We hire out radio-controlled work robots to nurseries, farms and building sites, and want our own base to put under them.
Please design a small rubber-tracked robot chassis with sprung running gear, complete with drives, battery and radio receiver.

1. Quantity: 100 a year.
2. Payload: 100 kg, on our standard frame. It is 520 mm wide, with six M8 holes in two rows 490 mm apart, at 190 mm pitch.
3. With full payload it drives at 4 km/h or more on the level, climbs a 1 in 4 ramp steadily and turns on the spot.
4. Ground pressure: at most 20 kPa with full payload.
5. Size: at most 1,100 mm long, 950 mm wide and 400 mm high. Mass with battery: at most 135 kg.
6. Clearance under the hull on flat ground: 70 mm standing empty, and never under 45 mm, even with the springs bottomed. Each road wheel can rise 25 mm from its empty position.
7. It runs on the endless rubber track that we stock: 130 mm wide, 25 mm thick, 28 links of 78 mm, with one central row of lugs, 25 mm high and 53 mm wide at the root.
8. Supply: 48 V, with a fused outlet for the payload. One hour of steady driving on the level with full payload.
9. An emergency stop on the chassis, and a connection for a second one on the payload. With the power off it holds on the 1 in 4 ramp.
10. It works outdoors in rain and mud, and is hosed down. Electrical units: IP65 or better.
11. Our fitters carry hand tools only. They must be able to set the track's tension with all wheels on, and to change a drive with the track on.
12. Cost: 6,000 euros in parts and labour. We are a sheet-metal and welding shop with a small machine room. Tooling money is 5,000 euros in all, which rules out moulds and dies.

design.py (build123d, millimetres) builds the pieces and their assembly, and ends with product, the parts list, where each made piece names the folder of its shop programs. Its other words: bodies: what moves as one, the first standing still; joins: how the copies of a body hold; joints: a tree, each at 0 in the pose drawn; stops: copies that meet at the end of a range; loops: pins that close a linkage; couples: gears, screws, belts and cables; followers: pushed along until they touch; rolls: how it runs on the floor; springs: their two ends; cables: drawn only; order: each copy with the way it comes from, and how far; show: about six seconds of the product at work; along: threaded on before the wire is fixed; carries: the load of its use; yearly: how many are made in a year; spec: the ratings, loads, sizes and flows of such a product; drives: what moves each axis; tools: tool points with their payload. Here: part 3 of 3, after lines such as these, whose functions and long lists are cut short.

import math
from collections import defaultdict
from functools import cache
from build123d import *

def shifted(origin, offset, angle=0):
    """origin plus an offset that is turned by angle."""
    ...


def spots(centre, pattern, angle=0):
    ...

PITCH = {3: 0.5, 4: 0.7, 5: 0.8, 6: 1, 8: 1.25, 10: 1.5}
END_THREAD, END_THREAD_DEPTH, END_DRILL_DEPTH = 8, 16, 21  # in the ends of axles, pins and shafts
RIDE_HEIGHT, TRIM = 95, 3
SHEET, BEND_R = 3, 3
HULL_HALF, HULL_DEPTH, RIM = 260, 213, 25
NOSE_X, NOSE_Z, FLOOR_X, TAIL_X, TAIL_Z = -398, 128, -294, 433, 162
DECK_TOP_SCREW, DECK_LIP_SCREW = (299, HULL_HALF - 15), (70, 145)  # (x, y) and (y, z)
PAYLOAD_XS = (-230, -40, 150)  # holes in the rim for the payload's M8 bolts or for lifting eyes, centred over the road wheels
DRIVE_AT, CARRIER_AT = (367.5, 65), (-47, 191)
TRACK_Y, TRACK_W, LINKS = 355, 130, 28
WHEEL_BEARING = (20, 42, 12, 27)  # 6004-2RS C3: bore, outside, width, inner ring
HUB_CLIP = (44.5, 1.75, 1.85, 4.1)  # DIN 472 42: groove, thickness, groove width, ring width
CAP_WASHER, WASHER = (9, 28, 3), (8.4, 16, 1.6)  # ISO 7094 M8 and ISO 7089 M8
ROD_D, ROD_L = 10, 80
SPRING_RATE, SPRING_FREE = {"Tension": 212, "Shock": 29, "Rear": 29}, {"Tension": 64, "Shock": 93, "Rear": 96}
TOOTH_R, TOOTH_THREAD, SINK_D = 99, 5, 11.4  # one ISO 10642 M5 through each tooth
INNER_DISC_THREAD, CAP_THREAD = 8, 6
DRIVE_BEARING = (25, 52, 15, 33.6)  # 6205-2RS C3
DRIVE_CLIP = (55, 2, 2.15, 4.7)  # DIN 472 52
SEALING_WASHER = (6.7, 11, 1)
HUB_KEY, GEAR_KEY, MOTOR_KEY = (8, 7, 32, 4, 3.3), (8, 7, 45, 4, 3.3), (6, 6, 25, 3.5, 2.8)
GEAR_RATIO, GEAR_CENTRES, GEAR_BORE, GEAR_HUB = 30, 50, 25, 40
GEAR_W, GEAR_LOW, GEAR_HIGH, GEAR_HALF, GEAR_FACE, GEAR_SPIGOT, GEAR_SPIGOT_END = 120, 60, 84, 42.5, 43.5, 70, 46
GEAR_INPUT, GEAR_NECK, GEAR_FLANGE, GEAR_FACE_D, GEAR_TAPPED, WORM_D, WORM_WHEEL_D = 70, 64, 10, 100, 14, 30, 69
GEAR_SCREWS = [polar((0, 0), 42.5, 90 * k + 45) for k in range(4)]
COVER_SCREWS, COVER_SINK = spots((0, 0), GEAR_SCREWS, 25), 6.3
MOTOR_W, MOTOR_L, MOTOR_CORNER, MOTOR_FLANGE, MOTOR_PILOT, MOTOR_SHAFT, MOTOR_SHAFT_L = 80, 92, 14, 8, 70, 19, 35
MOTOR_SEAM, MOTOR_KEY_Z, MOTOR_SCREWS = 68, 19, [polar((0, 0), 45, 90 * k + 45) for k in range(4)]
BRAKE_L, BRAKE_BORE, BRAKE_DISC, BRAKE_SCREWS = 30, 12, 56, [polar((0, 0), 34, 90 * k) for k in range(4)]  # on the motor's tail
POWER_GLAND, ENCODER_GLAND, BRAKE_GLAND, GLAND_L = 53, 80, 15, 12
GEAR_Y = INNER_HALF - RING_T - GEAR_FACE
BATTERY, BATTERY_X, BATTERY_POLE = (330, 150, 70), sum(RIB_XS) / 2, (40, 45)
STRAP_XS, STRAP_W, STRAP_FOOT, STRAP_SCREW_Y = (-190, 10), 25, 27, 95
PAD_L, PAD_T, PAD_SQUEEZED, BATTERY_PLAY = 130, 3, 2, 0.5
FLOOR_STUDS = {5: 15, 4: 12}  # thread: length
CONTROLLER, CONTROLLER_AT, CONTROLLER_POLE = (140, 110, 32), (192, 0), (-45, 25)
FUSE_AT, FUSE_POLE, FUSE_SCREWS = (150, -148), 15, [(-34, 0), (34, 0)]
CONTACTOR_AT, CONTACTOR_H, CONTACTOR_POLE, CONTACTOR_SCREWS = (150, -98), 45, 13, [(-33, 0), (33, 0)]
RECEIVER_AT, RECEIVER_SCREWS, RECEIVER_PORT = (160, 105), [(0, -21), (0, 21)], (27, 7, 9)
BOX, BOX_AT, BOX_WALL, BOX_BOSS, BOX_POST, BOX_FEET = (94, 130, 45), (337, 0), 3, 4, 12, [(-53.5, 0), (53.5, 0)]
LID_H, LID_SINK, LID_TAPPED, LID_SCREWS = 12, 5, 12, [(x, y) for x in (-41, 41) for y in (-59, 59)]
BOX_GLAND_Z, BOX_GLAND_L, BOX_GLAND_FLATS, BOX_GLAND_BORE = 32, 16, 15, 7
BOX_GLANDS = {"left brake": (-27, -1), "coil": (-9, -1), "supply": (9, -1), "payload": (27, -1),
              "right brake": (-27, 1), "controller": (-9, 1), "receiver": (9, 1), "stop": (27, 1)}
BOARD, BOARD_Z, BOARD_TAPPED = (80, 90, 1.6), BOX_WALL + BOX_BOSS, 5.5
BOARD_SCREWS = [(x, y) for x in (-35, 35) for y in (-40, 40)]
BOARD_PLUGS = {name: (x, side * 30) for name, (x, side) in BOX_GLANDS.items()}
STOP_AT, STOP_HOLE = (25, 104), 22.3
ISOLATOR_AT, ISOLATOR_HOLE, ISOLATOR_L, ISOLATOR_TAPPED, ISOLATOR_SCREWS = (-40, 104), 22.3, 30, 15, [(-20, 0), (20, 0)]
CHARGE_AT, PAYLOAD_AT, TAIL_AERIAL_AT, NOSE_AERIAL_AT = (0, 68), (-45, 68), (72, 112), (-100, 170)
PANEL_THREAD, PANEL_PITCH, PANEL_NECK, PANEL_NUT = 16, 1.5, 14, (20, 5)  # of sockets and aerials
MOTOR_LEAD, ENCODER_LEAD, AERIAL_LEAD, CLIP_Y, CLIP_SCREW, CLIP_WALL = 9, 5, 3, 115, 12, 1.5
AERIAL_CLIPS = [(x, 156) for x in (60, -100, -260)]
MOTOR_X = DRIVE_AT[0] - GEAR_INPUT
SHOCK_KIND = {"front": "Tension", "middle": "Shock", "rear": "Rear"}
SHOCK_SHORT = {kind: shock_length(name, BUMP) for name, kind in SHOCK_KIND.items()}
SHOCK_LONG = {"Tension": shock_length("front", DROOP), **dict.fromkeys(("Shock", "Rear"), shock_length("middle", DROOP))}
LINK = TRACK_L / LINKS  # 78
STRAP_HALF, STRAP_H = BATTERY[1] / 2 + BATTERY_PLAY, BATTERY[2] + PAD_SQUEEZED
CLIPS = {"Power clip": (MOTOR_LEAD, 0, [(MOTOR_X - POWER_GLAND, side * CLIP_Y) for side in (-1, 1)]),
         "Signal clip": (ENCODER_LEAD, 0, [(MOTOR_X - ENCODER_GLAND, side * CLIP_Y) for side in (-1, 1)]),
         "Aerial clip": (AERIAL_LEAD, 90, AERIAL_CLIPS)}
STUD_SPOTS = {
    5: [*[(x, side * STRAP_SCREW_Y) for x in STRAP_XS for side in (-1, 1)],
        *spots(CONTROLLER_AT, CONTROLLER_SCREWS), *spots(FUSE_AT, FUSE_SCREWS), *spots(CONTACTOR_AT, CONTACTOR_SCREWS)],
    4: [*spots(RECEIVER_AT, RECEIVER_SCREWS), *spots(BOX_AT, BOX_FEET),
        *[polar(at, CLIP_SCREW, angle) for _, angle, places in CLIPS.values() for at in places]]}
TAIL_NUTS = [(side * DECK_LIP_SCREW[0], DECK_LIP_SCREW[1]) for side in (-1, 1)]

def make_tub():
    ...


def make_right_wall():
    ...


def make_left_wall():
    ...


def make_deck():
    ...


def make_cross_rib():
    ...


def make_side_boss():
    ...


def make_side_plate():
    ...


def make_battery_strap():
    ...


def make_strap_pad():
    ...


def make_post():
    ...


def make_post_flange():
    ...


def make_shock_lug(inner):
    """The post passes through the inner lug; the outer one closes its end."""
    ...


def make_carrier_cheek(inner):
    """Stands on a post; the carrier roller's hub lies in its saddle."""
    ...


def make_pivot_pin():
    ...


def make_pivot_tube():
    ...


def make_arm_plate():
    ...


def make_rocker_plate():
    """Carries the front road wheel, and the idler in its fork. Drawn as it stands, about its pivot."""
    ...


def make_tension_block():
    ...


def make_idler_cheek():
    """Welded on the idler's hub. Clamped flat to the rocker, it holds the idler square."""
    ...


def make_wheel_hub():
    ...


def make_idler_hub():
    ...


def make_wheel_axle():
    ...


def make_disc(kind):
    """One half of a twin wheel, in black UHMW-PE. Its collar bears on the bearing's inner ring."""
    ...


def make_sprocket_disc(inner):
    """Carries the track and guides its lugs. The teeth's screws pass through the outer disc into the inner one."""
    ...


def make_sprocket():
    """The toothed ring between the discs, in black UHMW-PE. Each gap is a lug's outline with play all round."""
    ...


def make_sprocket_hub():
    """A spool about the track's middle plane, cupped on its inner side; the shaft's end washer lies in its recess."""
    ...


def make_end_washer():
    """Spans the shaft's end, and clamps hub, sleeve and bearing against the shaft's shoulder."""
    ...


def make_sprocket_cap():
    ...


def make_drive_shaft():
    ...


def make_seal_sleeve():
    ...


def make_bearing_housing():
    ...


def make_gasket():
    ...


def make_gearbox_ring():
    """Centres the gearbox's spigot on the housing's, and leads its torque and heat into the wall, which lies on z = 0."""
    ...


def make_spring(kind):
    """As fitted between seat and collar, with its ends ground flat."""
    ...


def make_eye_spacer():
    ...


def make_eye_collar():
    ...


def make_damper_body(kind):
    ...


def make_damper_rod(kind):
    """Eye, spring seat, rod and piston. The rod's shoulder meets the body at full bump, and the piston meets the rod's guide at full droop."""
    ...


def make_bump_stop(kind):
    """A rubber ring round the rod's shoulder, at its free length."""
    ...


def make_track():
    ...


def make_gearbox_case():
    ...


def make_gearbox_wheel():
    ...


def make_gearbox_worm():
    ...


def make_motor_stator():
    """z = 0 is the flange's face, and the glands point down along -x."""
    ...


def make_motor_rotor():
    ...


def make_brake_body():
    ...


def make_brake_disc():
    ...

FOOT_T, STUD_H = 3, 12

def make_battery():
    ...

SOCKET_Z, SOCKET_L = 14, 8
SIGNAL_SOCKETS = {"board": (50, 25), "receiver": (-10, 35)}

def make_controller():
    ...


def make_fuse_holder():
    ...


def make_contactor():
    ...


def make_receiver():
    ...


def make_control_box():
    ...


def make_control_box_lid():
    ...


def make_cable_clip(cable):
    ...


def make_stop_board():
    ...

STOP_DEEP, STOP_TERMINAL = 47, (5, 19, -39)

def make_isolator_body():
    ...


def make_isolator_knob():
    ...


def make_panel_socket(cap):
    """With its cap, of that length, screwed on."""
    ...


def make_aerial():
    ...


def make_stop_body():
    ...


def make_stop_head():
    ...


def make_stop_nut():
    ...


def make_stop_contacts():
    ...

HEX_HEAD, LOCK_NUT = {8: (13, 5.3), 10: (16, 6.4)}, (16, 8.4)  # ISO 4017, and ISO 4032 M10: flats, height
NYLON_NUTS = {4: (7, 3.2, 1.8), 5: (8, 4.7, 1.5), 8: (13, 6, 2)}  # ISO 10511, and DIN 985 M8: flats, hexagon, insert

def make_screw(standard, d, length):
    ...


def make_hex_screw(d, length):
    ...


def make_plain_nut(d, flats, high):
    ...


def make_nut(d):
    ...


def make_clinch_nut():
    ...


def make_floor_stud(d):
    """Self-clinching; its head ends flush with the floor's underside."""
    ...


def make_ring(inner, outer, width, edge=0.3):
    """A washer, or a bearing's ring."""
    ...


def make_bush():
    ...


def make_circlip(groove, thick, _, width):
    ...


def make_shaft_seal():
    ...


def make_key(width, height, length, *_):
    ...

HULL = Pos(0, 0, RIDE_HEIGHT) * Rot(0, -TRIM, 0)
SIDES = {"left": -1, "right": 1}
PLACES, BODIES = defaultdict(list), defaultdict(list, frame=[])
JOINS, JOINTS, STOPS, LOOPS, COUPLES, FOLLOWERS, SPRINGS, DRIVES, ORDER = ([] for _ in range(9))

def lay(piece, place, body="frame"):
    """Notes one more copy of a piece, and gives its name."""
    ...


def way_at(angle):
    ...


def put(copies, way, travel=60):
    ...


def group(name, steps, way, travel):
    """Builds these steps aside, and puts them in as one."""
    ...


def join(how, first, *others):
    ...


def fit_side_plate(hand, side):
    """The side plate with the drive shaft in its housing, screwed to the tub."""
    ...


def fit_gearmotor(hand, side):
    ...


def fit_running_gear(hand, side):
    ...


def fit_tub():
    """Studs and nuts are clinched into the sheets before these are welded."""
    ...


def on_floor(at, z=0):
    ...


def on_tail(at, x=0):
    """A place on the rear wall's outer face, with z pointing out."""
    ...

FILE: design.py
def fit_electrics():
    up, behind, ahead = way_at(TRIM + 90), way_at(TRIM), way_at(TRIM + 180)
    units = [lay(piece, on_floor(at)) for piece, at in (("Battery", (BATTERY_X, 0)), ("Motor controller", CONTROLLER_AT), ("Fuse holder", FUSE_AT),
                                                         ("Contactor", CONTACTOR_AT), ("Receiver", RECEIVER_AT), ("Control box", BOX_AT))]
    straps = []
    for x in STRAP_XS:
        strap, pad = lay("Battery strap", on_floor((x, 0))), lay("Strap pad", on_floor((x, 0), STRAP_H))
        join("glue", strap, pad)  # self-adhesive
        straps += group(f"strap at {x}", [{"put": [strap]}, put(pad, way_at(TRIM - 90), 80)], up, 220)
    clips = [lay(piece, on_floor(at) * Rot(Z=angle)) for piece, (_, angle, places) in CLIPS.items() for at in places]
    nuts = [lay(piece, on_floor(at, FOOT_T)) for d, piece in ((5, "Unit nut"), (4, "Clip nut")) for at in STUD_SPOTS[d]]
    stop = on_tail(STOP_AT)
    button, head = lay("Stop button body", stop), lay("Stop button head", stop, "stop button")
    isolator = [lay("Isolator body", on_tail(ISOLATOR_AT)), lay("Isolator knob", on_tail(ISOLATOR_AT), "isolator")]
    JOINTS.extend([{"name": "stop button", "type": "slide", "on": "frame", "moves": "stop button", "at": tuple(stop.position), "axis": ahead,
                    "range": [0, 5], "holds_by": [head, button]},
                   {"name": "isolator", "type": "hinge", "on": "frame", "moves": "isolator", "at": tuple(on_tail(ISOLATOR_AT).position), "axis": behind,
                    "range": [0, 90], "holds_by": isolator}])
    panel = []
    for piece, place, outside, inside in (("Charge socket", on_tail(CHARGE_AT), behind, ahead), ("Payload socket", on_tail(PAYLOAD_AT), behind, ahead),
                                          ("Aerial", on_tail(TAIL_AERIAL_AT), behind, ahead), ("Aerial", HULL * Pos(NOSE_X, *NOSE_AERIAL_AT) * Rot(Y=-90), ahead, behind)):
        panel += [put(lay(piece, place), outside, 20), put(lay("Panel nut", place * Pos(Z=-SHEET - PANEL_NUT[1])), inside, 15)]
    return [put(units, up, 220), *straps, put(clips, up, 220), put(nuts, up, 40), put(lay("Stop board", on_floor(BOX_AT, BOARD_Z)), up, 220),
            put([lay("Board screw", on_floor(at, BOARD_Z + BOARD[2])) for at in spots(BOX_AT, BOARD_SCREWS)], up, 50),
            put(lay("Control box lid", on_floor(BOX_AT, BOX[2])), up, 180),
            put([lay("Lid screw", on_floor(at, BOX[2] + LID_H - LID_SINK)) for at in spots(BOX_AT, LID_SCREWS)], up, 30), *panel,
            put([button, head], behind, 30), put(lay("Stop button nut", stop), ahead, 20), put(lay("Stop button contacts", stop), ahead, 20),
            put(isolator, ahead, 45), put([lay("Isolator screw", on_tail(at)) for at in spots(ISOLATOR_AT, ISOLATOR_SCREWS)], behind, 20)]


def fit_deck():
    up = way_at(TRIM + 90)
    return [put(lay("Deck", HULL), up),
            put([lay("Deck screw", HULL * Pos(DECK_TOP_SCREW[0], side * DECK_TOP_SCREW[1], HULL_DEPTH + SHEET)) for side in (-1, 1)], up, 20),
            put([lay("Deck screw", on_tail(at, SHEET)) for at in TAIL_NUTS], way_at(TRIM), 20)]


ORDER += fit_tub() + fit_electrics()
for hand, side in SIDES.items():
    ORDER += fit_side_plate(hand, side) + fit_gearmotor(hand, side)
for hand, side in SIDES.items():
    ORDER += fit_running_gear(hand, side)
ORDER += fit_deck()

# ---------------------------------------------------------------- wiring, in the hull's frame
AHEAD, BEHIND, LEFT, RIGHT, RISING, FALLING = (-1, 0, 0), (1, 0, 0), (0, -1, 0), (0, 1, 0), (0, 0, 1), (0, 0, -1)


def lead(d, colour, *stations):
    """A cable through (point, direction) stations."""
    through = [["frame", tuple((HULL * Pos(*point)).position), tuple(Vector(*way).normalized().rotate(Axis.Y, -TRIM))] for point, way in stations]
    return {"d": d, "finish": f"{colour} plastic", "through": through}


def unit_point(at, offset, z):
    return *shifted(at, offset), SHEET + z


def tail_point(at, depth, offset=(0, 0)):
    return TAIL_X - depth, *shifted(at, offset)


def out_of_box(name, pin=0):
    """The first stations of a lead: from its plug on the board, through its gland."""
    x, side = BOX_GLANDS[name]
    return [(unit_point(BOX_AT, shifted(BOARD_PLUGS[name], (2 * pin, 0)), BOARD_Z + BOARD[2]), RISING),
            *[(unit_point(BOX_AT, (x + 1.6 * pin, side * (BOX[1] / 2 + y)), BOX_GLAND_Z), (0, side, 0)) for y in (-10, BOX_GLAND_L)]]


def wiring():
    battery = {side: (BATTERY_X + BATTERY[0] / 2 + (STUD_H if side else 6), side * BATTERY_POLE[0], SHEET + BATTERY_POLE[1]) for side in (-1, 0, 1)}
    controller = {side: unit_point(CONTROLLER_AT, (CONTROLLER_POLE[0], side * CONTROLLER_POLE[1]), CONTROLLER[2] + STUD_H - 2) for side in (-1, 1)}
    fuse = {side: unit_point(FUSE_AT, (side * FUSE_POLE, 0), 16 + STUD_H - 2) for side in (-1, 1)}
    contactor = {side: unit_point(CONTACTOR_AT, (0, side * CONTACTOR_POLE), CONTACTOR_H + STUD_H - 2) for side in (-1, 1)}
    isolator = {side: tail_point(ISOLATOR_AT, SHEET + ISOLATOR_L + STUD_H, (side * 14, 0)) for side in (-1, 1)}
    socket = {name: unit_point(CONTROLLER_AT, at, CONTROLLER[2] + SOCKET_L) for name, at in SIGNAL_SOCKETS.items()}
    button = {(side, end): tail_point(STOP_AT, -STOP_TERMINAL[2], (side * STOP_TERMINAL[0], end * STOP_TERMINAL[1])) for side in (-1, 1) for end in (-1, 1)}
    receiver = {(end, side): unit_point(RECEIVER_AT, (end * RECEIVER_PORT[0], side * RECEIVER_PORT[1]), RECEIVER_PORT[2]) for end in (-1, 1) for side in (-1, 1)}
    cables = [lead(7, "red", (battery[-1], BEHIND), ((111, -64, 46), LEFT), ((111, -124, 33), (0, -1, -0.2)), (fuse[-1], BEHIND)),
              lead(7, "red", (fuse[1], (1, 1, 0)), ((235, -85, 72), (1, 0.4, 0.6)), (isolator[-1], BEHIND)),
              lead(7, "red", (isolator[1], (-1, 0, -0.15)), ((235, -60, 92), (-1, -0.6, -0.1)), (contactor[-1], (-1, -0.3, -1))),
              lead(7, "red", (contactor[1], RIGHT), (controller[-1], RIGHT)),
              lead(7, "black", (controller[1], AHEAD), (battery[1], AHEAD)),
              lead(6, "black", (battery[0], BEHIND), ((280, *CHARGE_AT), BEHIND), (tail_point(CHARGE_AT, PANEL_NECK), BEHIND)),
              lead(3, "red", *out_of_box("supply", 1), ((350, -95, 50), RISING), (isolator[1], (0.5, 0.5, 1))),
              lead(3, "black", *out_of_box("supply", -1), ((338, -95, 48), (-1, 0, 1)), ((265, -50, 52), (-1, 0.7, -0.1)), (controller[1], (-1, 0.6, 0))),
              lead(5, "black", *out_of_box("payload"), ((381, -98, 38), (1, 0, 0.2)), ((398, -81, 46), (0, 1, 0.4)), (tail_point(PAYLOAD_AT, PANEL_NECK), (1, 0.3, 0.2))),
              lead(4, "black", *out_of_box("controller"), ((316, 96, 45), (-1, 0, 0.6)), ((262, 44, 64), (-1, -1, 0)), (socket["board"], FALLING)),
              lead(3, "black", *out_of_box("receiver"), ((320, 106, 24), (-1, 0, -0.1)), ((215, 100, 20), AHEAD), (receiver[1, -1], AHEAD)),
              lead(3, "black", (receiver[1, 1], BEHIND), ((202, 108, 27), (0, -0.5, 1)), ((187, 55, 60), (-0.3, -1, 0)), (socket["receiver"], FALLING)),
              lead(2, "yellow", (button[-1, 1], (0, -1, 1)), (tail_point(STOP_AT, -STOP_TERMINAL[2], (0, 42)), RIGHT), (button[1, 1], (0, -1, -1))),
              lead(AERIAL_LEAD, "black", (receiver[-1, -1], AHEAD), ((113, 130, 8), RIGHT),
                   *[((x + dx, y, SHEET + CLIP_WALL + AERIAL_LEAD / 2), AHEAD) for x, y in AERIAL_CLIPS for dx in (25, -6)],
                   ((-300, 110, 22), LEFT), ((-310, -50, 34), LEFT), ((-350, -100, 120), (-0.2, 0, 1)), ((NOSE_X + PANEL_NECK, *NOSE_AERIAL_AT), AHEAD)),
              lead(AERIAL_LEAD, "black", (receiver[-1, 1], AHEAD), ((120, 125, 13), RIGHT), ((133, 138, 15), BEHIND), ((250, 130, 20), BEHIND),
                   ((370, 112, 40), (1, -0.5, 1)), (tail_point(TAIL_AERIAL_AT, PANEL_NECK), BEHIND))]
    for side in (-1, 1):
        coil = unit_point(CONTACTOR_AT, (18, -4 * side), CONTACTOR_H + 8)
        cables += [lead(2, "blue", *out_of_box("coil", side), ((314, -97 - 2 * side, 45), (-1, 0, 0.4)), ((215, -118 - 2 * side, 66), AHEAD), (coil, (-1, 0.4, -0.3))),
                   lead(2, "black", *out_of_box("stop", side), ((372 + 2 * side, 94, 47), (0.6, 0, 1)), ((393, 55, 68 + 2 * side), LEFT), (button[side, -1], (0, -0.5, 1)))]
    gland_z = DRIVE_AT[1] + GEAR_CENTRES - MOTOR_W / 2 - GLAND_L
    for hand, side in SIDES.items():
        inward, socket_y = (0, -side, 0), side * (CONTROLLER[1] / 2 + SOCKET_L)
        for x, d in ((MOTOR_X - POWER_GLAND, MOTOR_LEAD), (MOTOR_X - ENCODER_GLAND, ENCODER_LEAD)):
            along_floor = [((x, side * y, SHEET + CLIP_WALL + d / 2), inward) for y in (GEAR_Y - 54, CLIP_Y - 6)]
            cables.append(lead(d, "black", ((x, side * GEAR_Y, gland_z), FALLING), *along_floor, ((x, socket_y, SHEET + SOCKET_Z), inward)))
        cables.append(lead(4, "black", *out_of_box(f"{hand} brake"), ((275, side * 122, 31), (-1, side * 0.6, 0)), ((212, side * 172, 31), (-1, side * 1.2, 0)),
                           ((MOTOR_X - MOTOR_L - BRAKE_GLAND, side * GEAR_Y, gland_z), RISING)))
    return cables


# ---------------------------------------------------------------- pieces
BLACK, ZINC, DARK = "black paint", "zinc steel", "blackened steel"
MADE = {
    **dict.fromkeys(("Tub", "Left wall", "Right wall", "Deck", "Cross rib", "Side boss", "Battery strap", "Pivot tube", "Wheel hub",
                     "Inner sprocket disc", "Outer sprocket disc"), ("mild steel S235", BLACK)),
    **dict.fromkeys(("Side plate", "Post", "Post flange", "Inner shock lug", "Outer shock lug", "Inner carrier cheek", "Outer carrier cheek",
                     "Arm plate", "Rocker plate", "Tension block", "Idler hub", "Idler cheek"), ("structural steel S355", BLACK)),
    # Dark steel is coated with black zinc flake, and the 42CrMo4 is bought quenched and tempered to 30 HRC
    **dict.fromkeys(("Wheel axle", "Sprocket hub"), ("steel C45", DARK)),
    **dict.fromkeys(("Pivot pin", "Drive shaft"), ("alloy steel 42CrMo4", DARK)),
    **dict.fromkeys(("Road disc", "Idler disc", "Carrier disc", "Sprocket"), ("HDPE", "black plastic")),  # UHMW-PE
    **dict.fromkeys(("Sprocket cap", "Bearing housing"), ("aluminium 6061-T6", BLACK)), "Gearbox ring": ("aluminium 6061-T6", "black"),
    **dict.fromkeys(("Eye spacer", "Eye collar"), ("free-cutting steel 11SMnPb30", ZINC)),
    "Seal sleeve": ("stainless steel 420", "bright steel"), "Gasket": ("rubber NBR", "black rubber"), "Stop board": ("FR4", "green"),
    "End washer": ("structural steel S355", ZINC)}
# Screws are of class 10.9, and the dark ones black zinc plated. Those without a nylon nut, and the seal sleeves,
# go in with thread locker, which also seals them
SCREWS = {
    "Cap screw": ("ISO7380", 8, 16, ZINC), "Shock bolt": ("ISO7380", 8, 55, ZINC), "Pivot screw": ("ISO7380", 6, 16, ZINC),
    "Flange screw": ("ISO7380", 6, 14, ZINC), "Side plate screw": ("ISO7380", 8, 18, DARK), "Housing screw": ("ISO7380", 8, 18, DARK),
    "Gearbox screw": ("ISO10642", 8, 20, ZINC), "Motor screw": ("ISO4762", 6, 16, ZINC), "Brake screw": ("ISO4762", 4, 30, DARK),
    "Tooth screw": ("ISO10642", TOOTH_THREAD, 65, ZINC), "Inner disc screw": ("ISO7380", INNER_DISC_THREAD, 16, DARK),
    "Sprocket cap screw": ("ISO7380", CAP_THREAD, 20, DARK), "Ring screw": ("ISO4762", 8, 20, ZINC), "Wall screw": ("ISO7380", 6, 14, ZINC),
    "Axle screw": ("ISO4017", END_THREAD, 16, ZINC), "Tension rod": ("ISO4017", ROD_D, ROD_L, DARK), "Clamp screw": ("ISO7380", 8, 16, DARK),
    "Deck screw": ("ISO7380", 6, 12, DARK), "Board screw": ("ISO7380", 3, 6, ZINC), "Lid screw": ("ISO4762", 4, 16, DARK),
    "Gearbox cover screw": ("ISO4762", 6, 12, ZINC), "Isolator screw": ("ISO7380", 5, 16, DARK)}
NUTS = {"Unit nut": 5, "Clip nut": 4}
GEARBOX = "worm gearbox reducer size 50, 30:1, 0.9 kW and 64 N m continuous at 2800 rpm, 100 N m peak, hollow shaft 25, flange for an 80 mm motor"
MOTOR = "brushless servo motor 80 mm, 48 V 750 W 3000 rpm, 2.39 N m at 20 A, IP65, with encoder and thermistor"
BRAKE = "spring-applied brake for an 80 mm motor, 2 N m, 48 V 15 W, bore 12, IP65"
CONTROL_BOX = "polycarbonate enclosure 130 x 94 x 57, IP66, with clear lid, feet and eight M12 cable glands"
STOP_BUTTON = "emergency stop button for a 22 mm hole in a 3 mm wall, latching, 2 NC, 60 V 3 A, IP67 with sealed contacts"
ISOLATOR = "battery isolator switch 60 V 100 A, IP67"
SHOCKS = {kind: f"coil-over shock absorber {length:.0f} mm, stroke {length - SHOCK_SHORT[kind]:.0f} to a steel stop, "
                f"spring {SPRING_RATE[kind]} N/mm, free length {SPRING_FREE[kind]}" for kind, length in SHOCK_LONG.items()}


def unit(name, material, finish, grams, *threads):
    return {"bought": name, "material": material, "finish": finish, "grams": grams, **({"threads": list(threads)} if threads else {})}

def thread(d, start, end, male=False, pitch=None):
    return {"male": male, "d": d, "pitch": pitch or PITCH[d], "from": start, "to": end}


BOUGHT = {
    **{name: {"bought": f"{standard} M{d}x{length}", "finish": finish} for name, (standard, d, length, finish) in SCREWS.items()},
    **{name: {"bought": f"ISO10511 M{d}"} for name, d in NUTS.items()},
    "Shock nut": unit("low nylon-insert lock nut DIN 985 M8, class 10, 13 across flats, 8 high", "steel", ZINC, 5, thread(8, (0, 0, 0), (0, 0, NYLON_NUTS[8][1]))),
    "Unit stud": {"bought": f"STUD M5x{FLOOR_STUDS[5]}"}, "Clip stud": {"bought": f"STUD M4x{FLOOR_STUDS[4]}"},
    "Deck nut": {"bought": "CLINCH M6"}, "Tension nut": {"bought": f"ISO4032 M{ROD_D}", "finish": DARK}, "Clamp washer": {"bought": "ISO7089 M8", "finish": DARK},
    "Sealing washer": unit("bonded sealing washer for M6, {} x {} x {}, steel with an NBR lip".format(*SEALING_WASHER), "steel", ZINC, 0.5),
    "Strap pad": unit(f"self-adhesive EPDM foam tape {STRAP_W} x {PAD_T}", "foam", "black rubber", 1.5),
    **{f"{use} bearing {ring} ring": {"bought": f"BEARING {size}"} for use, size in (("Wheel", 6004), ("Drive", 6205)) for ring in ("inner", "outer")},
    "Cap washer": unit("large washer ISO7094 M8, 28 x 3", "steel", ZINC, 13),
    "Pivot bush": unit("flanged sintered bush 16 x 22 x 16, flange 28 x 3", "sintered bronze SINT-A50, oil-soaked", "bronze", 24),
    "Hub circlip": unit("bore circlip DIN 472 42 x 1.75, groove 44.5 x 1.85", "spring steel", DARK, 5.4) | {"flexible": True},
    "Housing circlip": unit("bore circlip DIN 472 52 x 2, groove 55 x 2.15", "spring steel", DARK, 8.2) | {"flexible": True},
    "Shaft seal": unit("rotary shaft seal 30 x 47 x 7, type AS, nbr", "rubber", "black rubber", 16),
    **{name: unit("parallel key DIN6885 A {} x {} x {}, steel C45".format(*key), "steel C45", "bright steel", grams)
       for name, key, grams in (("Hub key", HUB_KEY, 13), ("Gearbox key", GEAR_KEY, 12), ("Motor key", MOTOR_KEY, 4))},
    "Track": unit(f"endless rubber track belt {TRACK_W} x {LINK:.0f} x {LINKS}, steel cord, centre drive lugs", "rubber", "#2b2a2c rubber", 8800),
    **{f"{kind} {piece}": unit(name, *words) for kind, name in SHOCKS.items() for piece, words in (
        ("damper body", ("steel", "chrome", 110)), ("damper rod", ("steel", "chrome", 75)))},
    "Shock spring": unit(SHOCKS["Shock"], "spring steel", "dark grey paint", 120), "Rear spring": unit(SHOCKS["Rear"], "spring steel", "chrome", 120),
    "Tension spring": unit(SHOCKS["Tension"], "spring steel", "chrome", 145),
    **{f"{name.capitalize()} bump stop": unit(SHOCKS[kind], "rubber", "black rubber", 2) for name, kind in SHOCK_KIND.items()},
    "Gearbox case": unit(GEARBOX, "aluminium", "#3a3c40 paint", 1900,
                         *[thread(d, (x, y, side * face), (x, y, side * (face - GEAR_TAPPED))) for side in (-1, 1)
                           for d, face, places in ((8, GEAR_FACE, GEAR_SCREWS), (6, GEAR_FACE - COVER_SINK, COVER_SCREWS)) for x, y in places],
                         *[thread(6, (-GEAR_INPUT, GEAR_CENTRES + y, z), (GEAR_FLANGE - GEAR_INPUT, GEAR_CENTRES + y, z)) for y, z in MOTOR_SCREWS]),
    "Gearbox wheel": unit(GEARBOX, "bronze", "bright steel", 1000), "Gearbox worm": unit(GEARBOX, "steel", "bright steel", 560),
    "Motor stator": unit(MOTOR, "steel", BLACK, 1600, *[thread(4, (x, y, -MOTOR_L), (x, y, 10 - MOTOR_L)) for x, y in BRAKE_SCREWS]),
    "Motor rotor": unit(MOTOR, "steel", "bright steel", 800),
    "Brake body": unit(BRAKE, "steel", BLACK, 600), "Brake disc": unit(BRAKE, "steel", "grey", 50),
    "Battery": unit("lithium battery pack 48 V 20 Ah, 60 A, 100 A for 10 s, IP67, with protection board (BMS), thermistor and fused charging port", "ABS", "black plastic", 5600),
    "Motor controller": unit("two-channel brushless motor controller 48 V, 2 x 40 A peak, potted, IP67", "aluminium", BLACK, 750),
    "Fuse holder": unit("bolt-down fuse 60 A 58 V in its sealed holder, IP66", "PA6", "black plastic", 60),
    "Contactor": unit("sealed DC contactor 100 A, coil 48 V 4 W, IP67", "PA6", "black plastic", 200),
    "Receiver": unit("radio receiver 2.4 GHz, 5 V, with fail-safe and two aerial inputs, IP67", "ABS", "black plastic", 25),
    "Control box": unit(CONTROL_BOX, "PC", "black plastic", 160, *[thread(3, (x, y, BOARD_Z), (x, y, BOARD_Z - BOARD_TAPPED)) for x, y in BOARD_SCREWS],
                        *[thread(4, (x, y, BOX[2]), (x, y, BOX[2] - LID_TAPPED)) for x, y in LID_SCREWS]),
    "Control box lid": unit(CONTROL_BOX, "PC", "clear", 60),
    **{piece: unit(name, "PA6", "black plastic", 25, thread(PANEL_THREAD, (0, 0, -PANEL_NECK), (0, 0, -0.5), True, PANEL_PITCH)) for piece, name in (
        ("Charge socket", "panel socket M16, 2 poles, 60 V 10 A, IP67, with cap"),
        ("Payload socket", "panel socket M16, 4 poles, 60 V 5 A, IP67, with a cap that bridges poles 1 and 2"),
        ("Aerial", "puck aerial 2.4 GHz for a metal panel, M16 stud, IP67, with coaxial lead"))},
    "Panel nut": unit("lock nut M16 x 1.5, 20 across flats", "PA6", "black plastic", 1, thread(PANEL_THREAD, (0, 0, 0), (0, 0, PANEL_NUT[1]), pitch=PANEL_PITCH)),
    **{piece: unit(f"nylon P-clip for a {d} mm cable, foot 3 thick, M4 at {CLIP_SCREW} mm", "PA6", "black plastic", 1) for piece, (d, *_) in CLIPS.items()},
    "Isolator body": unit(ISOLATOR, "PA6", "black plastic", 130, *[thread(5, (x, y, -SHEET), (x, y, -SHEET - ISOLATOR_TAPPED)) for x, y in ISOLATOR_SCREWS]),
    "Isolator knob": unit(ISOLATOR, "PA6", "red plastic", 10),
    "Stop button body": unit(STOP_BUTTON, "PA6", "black plastic", 14, thread(22, (0, 0, -13), (0, 0, -0.5), True, 1.5)),
    "Stop button head": unit(STOP_BUTTON, "PA6", "red plastic", 14),
    "Stop button nut": unit(STOP_BUTTON, "PA6", "grey plastic", 4, thread(22, (0, 0, -SHEET - 6), (0, 0, -SHEET), pitch=1.5)),
    "Stop button contacts": unit(STOP_BUTTON, "PA6", "grey plastic", 28)}


def drive_to(angle, seconds, rocker=0, middle=0, rear=0):
    joints = {"sprocket": angle, "rocker": rocker, "middle arm": middle, "rear arm": rear}
    return {"move": {f"{hand} {joint}": value for hand in SIDES for joint, value in joints.items()}, "seconds": seconds}


def copies(piece, shape):
    return [place * shape for place in PLACES[piece]]


def screws(piece):
    standard, d, length, _ = SCREWS[piece]
    return copies(piece, make_hex_screw(d, length) if standard == "ISO4017" else make_screw(standard, d, length))


def nuts(piece):
    return copies(piece, make_nut(NUTS[piece]))


if __name__ == "__main__":
    assembly = Compound(children=[
        *copies("Tub", make_tub()),  # Tub
        *copies("Left wall", make_left_wall()),  # Left wall
        *copies("Right wall", make_right_wall()),  # Right wall
        *copies("Deck", make_deck()),  # Deck
        *copies("Cross rib", make_cross_rib()),  # Cross rib
        *copies("Side boss", make_side_boss()),  # Side boss
        *copies("Side plate", make_side_plate()),  # Side plate
        *copies("Post", make_post()),  # Post
        *copies("Post flange", make_post_flange()),  # Post flange
        *copies("Inner shock lug", make_shock_lug(inner=True)),  # Inner shock lug
        *copies("Outer shock lug", make_shock_lug(inner=False)),  # Outer shock lug
        *copies("Inner carrier cheek", make_carrier_cheek(inner=True)),  # Inner carrier cheek
        *copies("Outer carrier cheek", make_carrier_cheek(inner=False)),  # Outer carrier cheek
        *copies("Pivot pin", make_pivot_pin()),  # Pivot pin
        *copies("Pivot tube", make_pivot_tube()),  # Pivot tube
        *copies("Arm plate", make_arm_plate()),  # Arm plate
        *copies("Rocker plate", make_rocker_plate()),  # Rocker plate
        *copies("Tension block", make_tension_block()),  # Tension block
        *copies("Idler cheek", make_idler_cheek()),  # Idler cheek
        *copies("Wheel hub", make_wheel_hub()),  # Wheel hub
        *copies("Idler hub", make_idler_hub()),  # Idler hub
        *copies("Wheel axle", make_wheel_axle()),  # Wheel axle
        *copies("Road disc", make_disc("Road")),  # Road disc
        *copies("Idler disc", make_disc("Idler")),  # Idler disc
        *copies("Carrier disc", make_disc("Carrier")),  # Carrier disc
        *copies("Sprocket", make_sprocket()),  # Sprocket
        *copies("Inner sprocket disc", make_sprocket_disc(inner=True)),  # Inner sprocket disc
        *copies("Outer sprocket disc", make_sprocket_disc(inner=False)),  # Outer sprocket disc
        *copies("Sprocket hub", make_sprocket_hub()),  # Sprocket hub
        *copies("End washer", make_end_washer()),  # End washer
        *copies("Sprocket cap", make_sprocket_cap()),  # Sprocket cap
        *copies("Drive shaft", make_drive_shaft()),  # Drive shaft
        *copies("Seal sleeve", make_seal_sleeve()),  # Seal sleeve
        *copies("Bearing housing", make_bearing_housing()),  # Bearing housing
        *copies("Gasket", make_gasket()),  # Gasket
        *copies("Gearbox ring", make_gearbox_ring()),  # Gearbox ring
        *copies("Eye spacer", make_eye_spacer()),  # Eye spacer
        *copies("Eye collar", make_eye_collar()),  # Eye collar
        *copies("Shock spring", make_spring("Shock")),  # Shock spring
        *copies("Shock damper body", make_damper_body("Shock")),  # Shock damper body
        *copies("Shock damper rod", make_damper_rod("Shock")),  # Shock damper rod
        *copies("Tension spring", make_spring("Tension")),  # Tension spring
        *copies("Tension damper body", make_damper_body("Tension")),  # Tension damper body
        *copies("Tension damper rod", make_damper_rod("Tension")),  # Tension damper rod
        *copies("Rear spring", make_spring("Rear")),  # Rear spring
        *copies("Rear damper body", make_damper_body("Rear")),  # Rear damper body
        *copies("Rear damper rod", make_damper_rod("Rear")),  # Rear damper rod
        *copies("Front bump stop", make_bump_stop("Tension")),  # Front bump stop
        *copies("Middle bump stop", make_bump_stop("Shock")),  # Middle bump stop
        *copies("Rear bump stop", make_bump_stop("Rear")),  # Rear bump stop
        *copies("Track", make_track()),  # Track
        *copies("Gearbox case", make_gearbox_case()),  # Gearbox case
        *copies("Gearbox wheel", make_gearbox_wheel()),  # Gearbox wheel
        *copies("Gearbox worm", make_gearbox_worm()),  # Gearbox worm
        *copies("Motor stator", make_motor_stator()),  # Motor stator
        *copies("Motor rotor", make_motor_rotor()),  # Motor rotor
        *copies("Brake body", make_brake_body()),  # Brake body
        *copies("Brake disc", make_brake_disc()),  # Brake disc
        *copies("Battery", make_battery()),  # Battery
        *copies("Battery strap", make_battery_strap()),  # Battery strap
        *copies("Strap pad", make_strap_pad()),  # Strap pad
        *copies("Fuse holder", make_fuse_holder()),  # Fuse holder
        *copies("Contactor", make_contactor()),  # Contactor
        *copies("Receiver", make_receiver()),  # Receiver
        *copies("Power clip", make_cable_clip(MOTOR_LEAD)),  # Power clip
        *copies("Signal clip", make_cable_clip(ENCODER_LEAD)),  # Signal clip
        *copies("Aerial clip", make_cable_clip(AERIAL_LEAD)),  # Aerial clip
        *copies("Stop board", make_stop_board()),  # Stop board
        *copies("Control box", make_control_box()),  # Control box
        *copies("Control box lid", make_control_box_lid()),  # Control box lid
        *copies("Charge socket", make_panel_socket(cap=10)),  # Charge socket
        *copies("Payload socket", make_panel_socket(cap=20)),  # Payload socket
        *copies("Aerial", make_aerial()),  # Aerial
        *copies("Panel nut", make_plain_nut(PANEL_THREAD, *PANEL_NUT)),  # Panel nut
        *copies("Isolator body", make_isolator_body()),  # Isolator body
        *copies("Isolator knob", make_isolator_knob()),  # Isolator knob
        *copies("Shaft seal", make_shaft_seal()),  # Shaft seal
        *copies("Motor controller", make_controller()),  # Motor controller
        *copies("Stop button body", make_stop_body()),  # Stop button body
        *copies("Stop button head", make_stop_head()),  # Stop button head
        *copies("Stop button nut", make_stop_nut()),  # Stop button nut
        *copies("Stop button contacts", make_stop_contacts()),  # Stop button contacts
        *copies("Wheel bearing inner ring", make_ring(WHEEL_BEARING[0], WHEEL_BEARING[3], WHEEL_BEARING[2])),  # Wheel bearing inner ring
        *copies("Wheel bearing outer ring", make_ring(WHEEL_BEARING[3] + 0.1, WHEEL_BEARING[1], WHEEL_BEARING[2])),  # Wheel bearing outer ring
        *copies("Drive bearing inner ring", make_ring(DRIVE_BEARING[0], DRIVE_BEARING[3], DRIVE_BEARING[2])),  # Drive bearing inner ring
        *copies("Drive bearing outer ring", make_ring(DRIVE_BEARING[3] + 0.1, DRIVE_BEARING[1], DRIVE_BEARING[2])),  # Drive bearing outer ring
        *copies("Pivot bush", make_bush()),  # Pivot bush
        *copies("Cap washer", make_ring(*CAP_WASHER)),  # Cap washer
        *copies("Clamp washer", make_ring(*WASHER, 0.1)),  # Clamp washer
        *copies("Hub circlip", make_circlip(*HUB_CLIP)),  # Hub circlip
        *copies("Housing circlip", make_circlip(*DRIVE_CLIP)),  # Housing circlip
        *copies("Hub key", make_key(*HUB_KEY)),  # Hub key
        *copies("Gearbox key", make_key(*GEAR_KEY)),  # Gearbox key
        *copies("Motor key", make_key(*MOTOR_KEY)),  # Motor key
        *copies("Sealing washer", make_ring(*SEALING_WASHER, 0.1)),  # Sealing washer
        *copies("Unit stud", make_floor_stud(5)),  # Unit stud
        *copies("Clip stud", make_floor_stud(4)),  # Clip stud
        *copies("Deck nut", make_clinch_nut()),  # Deck nut
        *copies("Tension nut", make_plain_nut(ROD_D, *LOCK_NUT)),  # Tension nut
        *copies("Shock nut", make_nut(8)),  # Shock nut
        *nuts("Unit nut"),  # Unit nut
        *nuts("Clip nut"),  # Clip nut
        *screws("Cap screw"),  # Cap screw
        *screws("Axle screw"),  # Axle screw
        *screws("Tension rod"),  # Tension rod
        *screws("Clamp screw"),  # Clamp screw
        *screws("Shock bolt"),  # Shock bolt
        *screws("Pivot screw"),  # Pivot screw
        *screws("Flange screw"),  # Flange screw
        *screws("Side plate screw"),  # Side plate screw
        *screws("Housing screw"),  # Housing screw
        *screws("Wall screw"),  # Wall screw
        *screws("Ring screw"),  # Ring screw
        *screws("Gearbox screw"),  # Gearbox screw
        *screws("Gearbox cover screw"),  # Gearbox cover screw
        *screws("Motor screw"),  # Motor screw
        *screws("Brake screw"),  # Brake screw
        *screws("Tooth screw"),  # Tooth screw
        *screws("Inner disc screw"),  # Inner disc screw
        *screws("Sprocket cap screw"),  # Sprocket cap screw
        *screws("Deck screw"),  # Deck screw
        *screws("Board screw"),  # Board screw
        *screws("Lid screw"),  # Lid screw
        *screws("Isolator screw"),  # Isolator screw
    ])

product = {
    "name": "Rubber-tracked robot chassis",
    "yearly": 100,
    "pieces": {**{name: {"folder": name.lower().replace(" ", "_"), "material": material, "finish": finish} for name, (material, finish) in MADE.items()}, **BOUGHT},
    "bodies": dict(BODIES),
    "joins": JOINS,
    "joints": JOINTS,
    "stops": STOPS,
    "loops": LOOPS,
    "couples": COUPLES,
    "followers": FOLLOWERS,
    "springs": SPRINGS,
    "drives": DRIVES,
    "tools": [{"on": "Tub-1", "at": tuple((HULL * Pos(PAYLOAD_XS[1], 0, HULL_DEPTH)).position), "payload_kg": 100}],
    "carries": [{"on": ["Left wall-1", "Right wall-1"], "newtons": 1000}],
    # 48 V power: battery (60 A) - 60 A fuse - isolator - contactor - controller and back, in 10 mm2 red and black.
    # Motors: one controller channel each, 20 A rated and limited to 38 A, in 3 x 4 mm2; encoder and thermistor: the controller's 5 V, 0.1 A,
    # in the thin cable beside it.
    # 48 V control, 2 A: a short tap behind the isolator, to the stop board, through its fuse, the payload socket's stop loop and both contacts
    # of the stop button in series. That feeds the contactor's coil (0.1 A), both brakes (0.3 A each) and, through a resistor and a diode, the
    # controller's precharge. The board switches coil and brakes at the controller's command, so a stop drops the contactor and closes the brakes.
    # Payload socket, pole for pin to the board's J8: 1 and 2 are the loop for a second stop button at hand height on the payload,
    # 3 is ground, and 4 is 48 V through a 3.15 A fuse on the board.
    # 5 V, 0.5 A: from the board's converter to the receiver, whose signal and radio stop go to the controller. It has an aerial outside each end wall.
    # Charging, 10 A: from the charge socket to the battery's own port.
    # Each power lead ends in a ring terminal under a rubber boot, and the others in keyed plugs, which are sealed outside the box
    "cables": wiring(),
    "order": ORDER,
    "rolls": {"along": [-1, 0, 0], "wheels": [["left sprocket", "Outer sprocket disc-1"], ["right sprocket", "Outer sprocket disc-2"]],
              "driven_by": "left sprocket"},
    "show": [drive_to(180, 1.2), drive_to(252, 0.7, rocker=4.5), drive_to(360, 0.9, middle=9), drive_to(468, 0.9, rear=10.5), drive_to(540, 0.7), drive_to(0, 1.8)],
    "spec": {"grams": 104000, "volts": 48, "watts": 1600, "loads": [{"joint": "left sprocket", "newton_metres": 100}]},
}
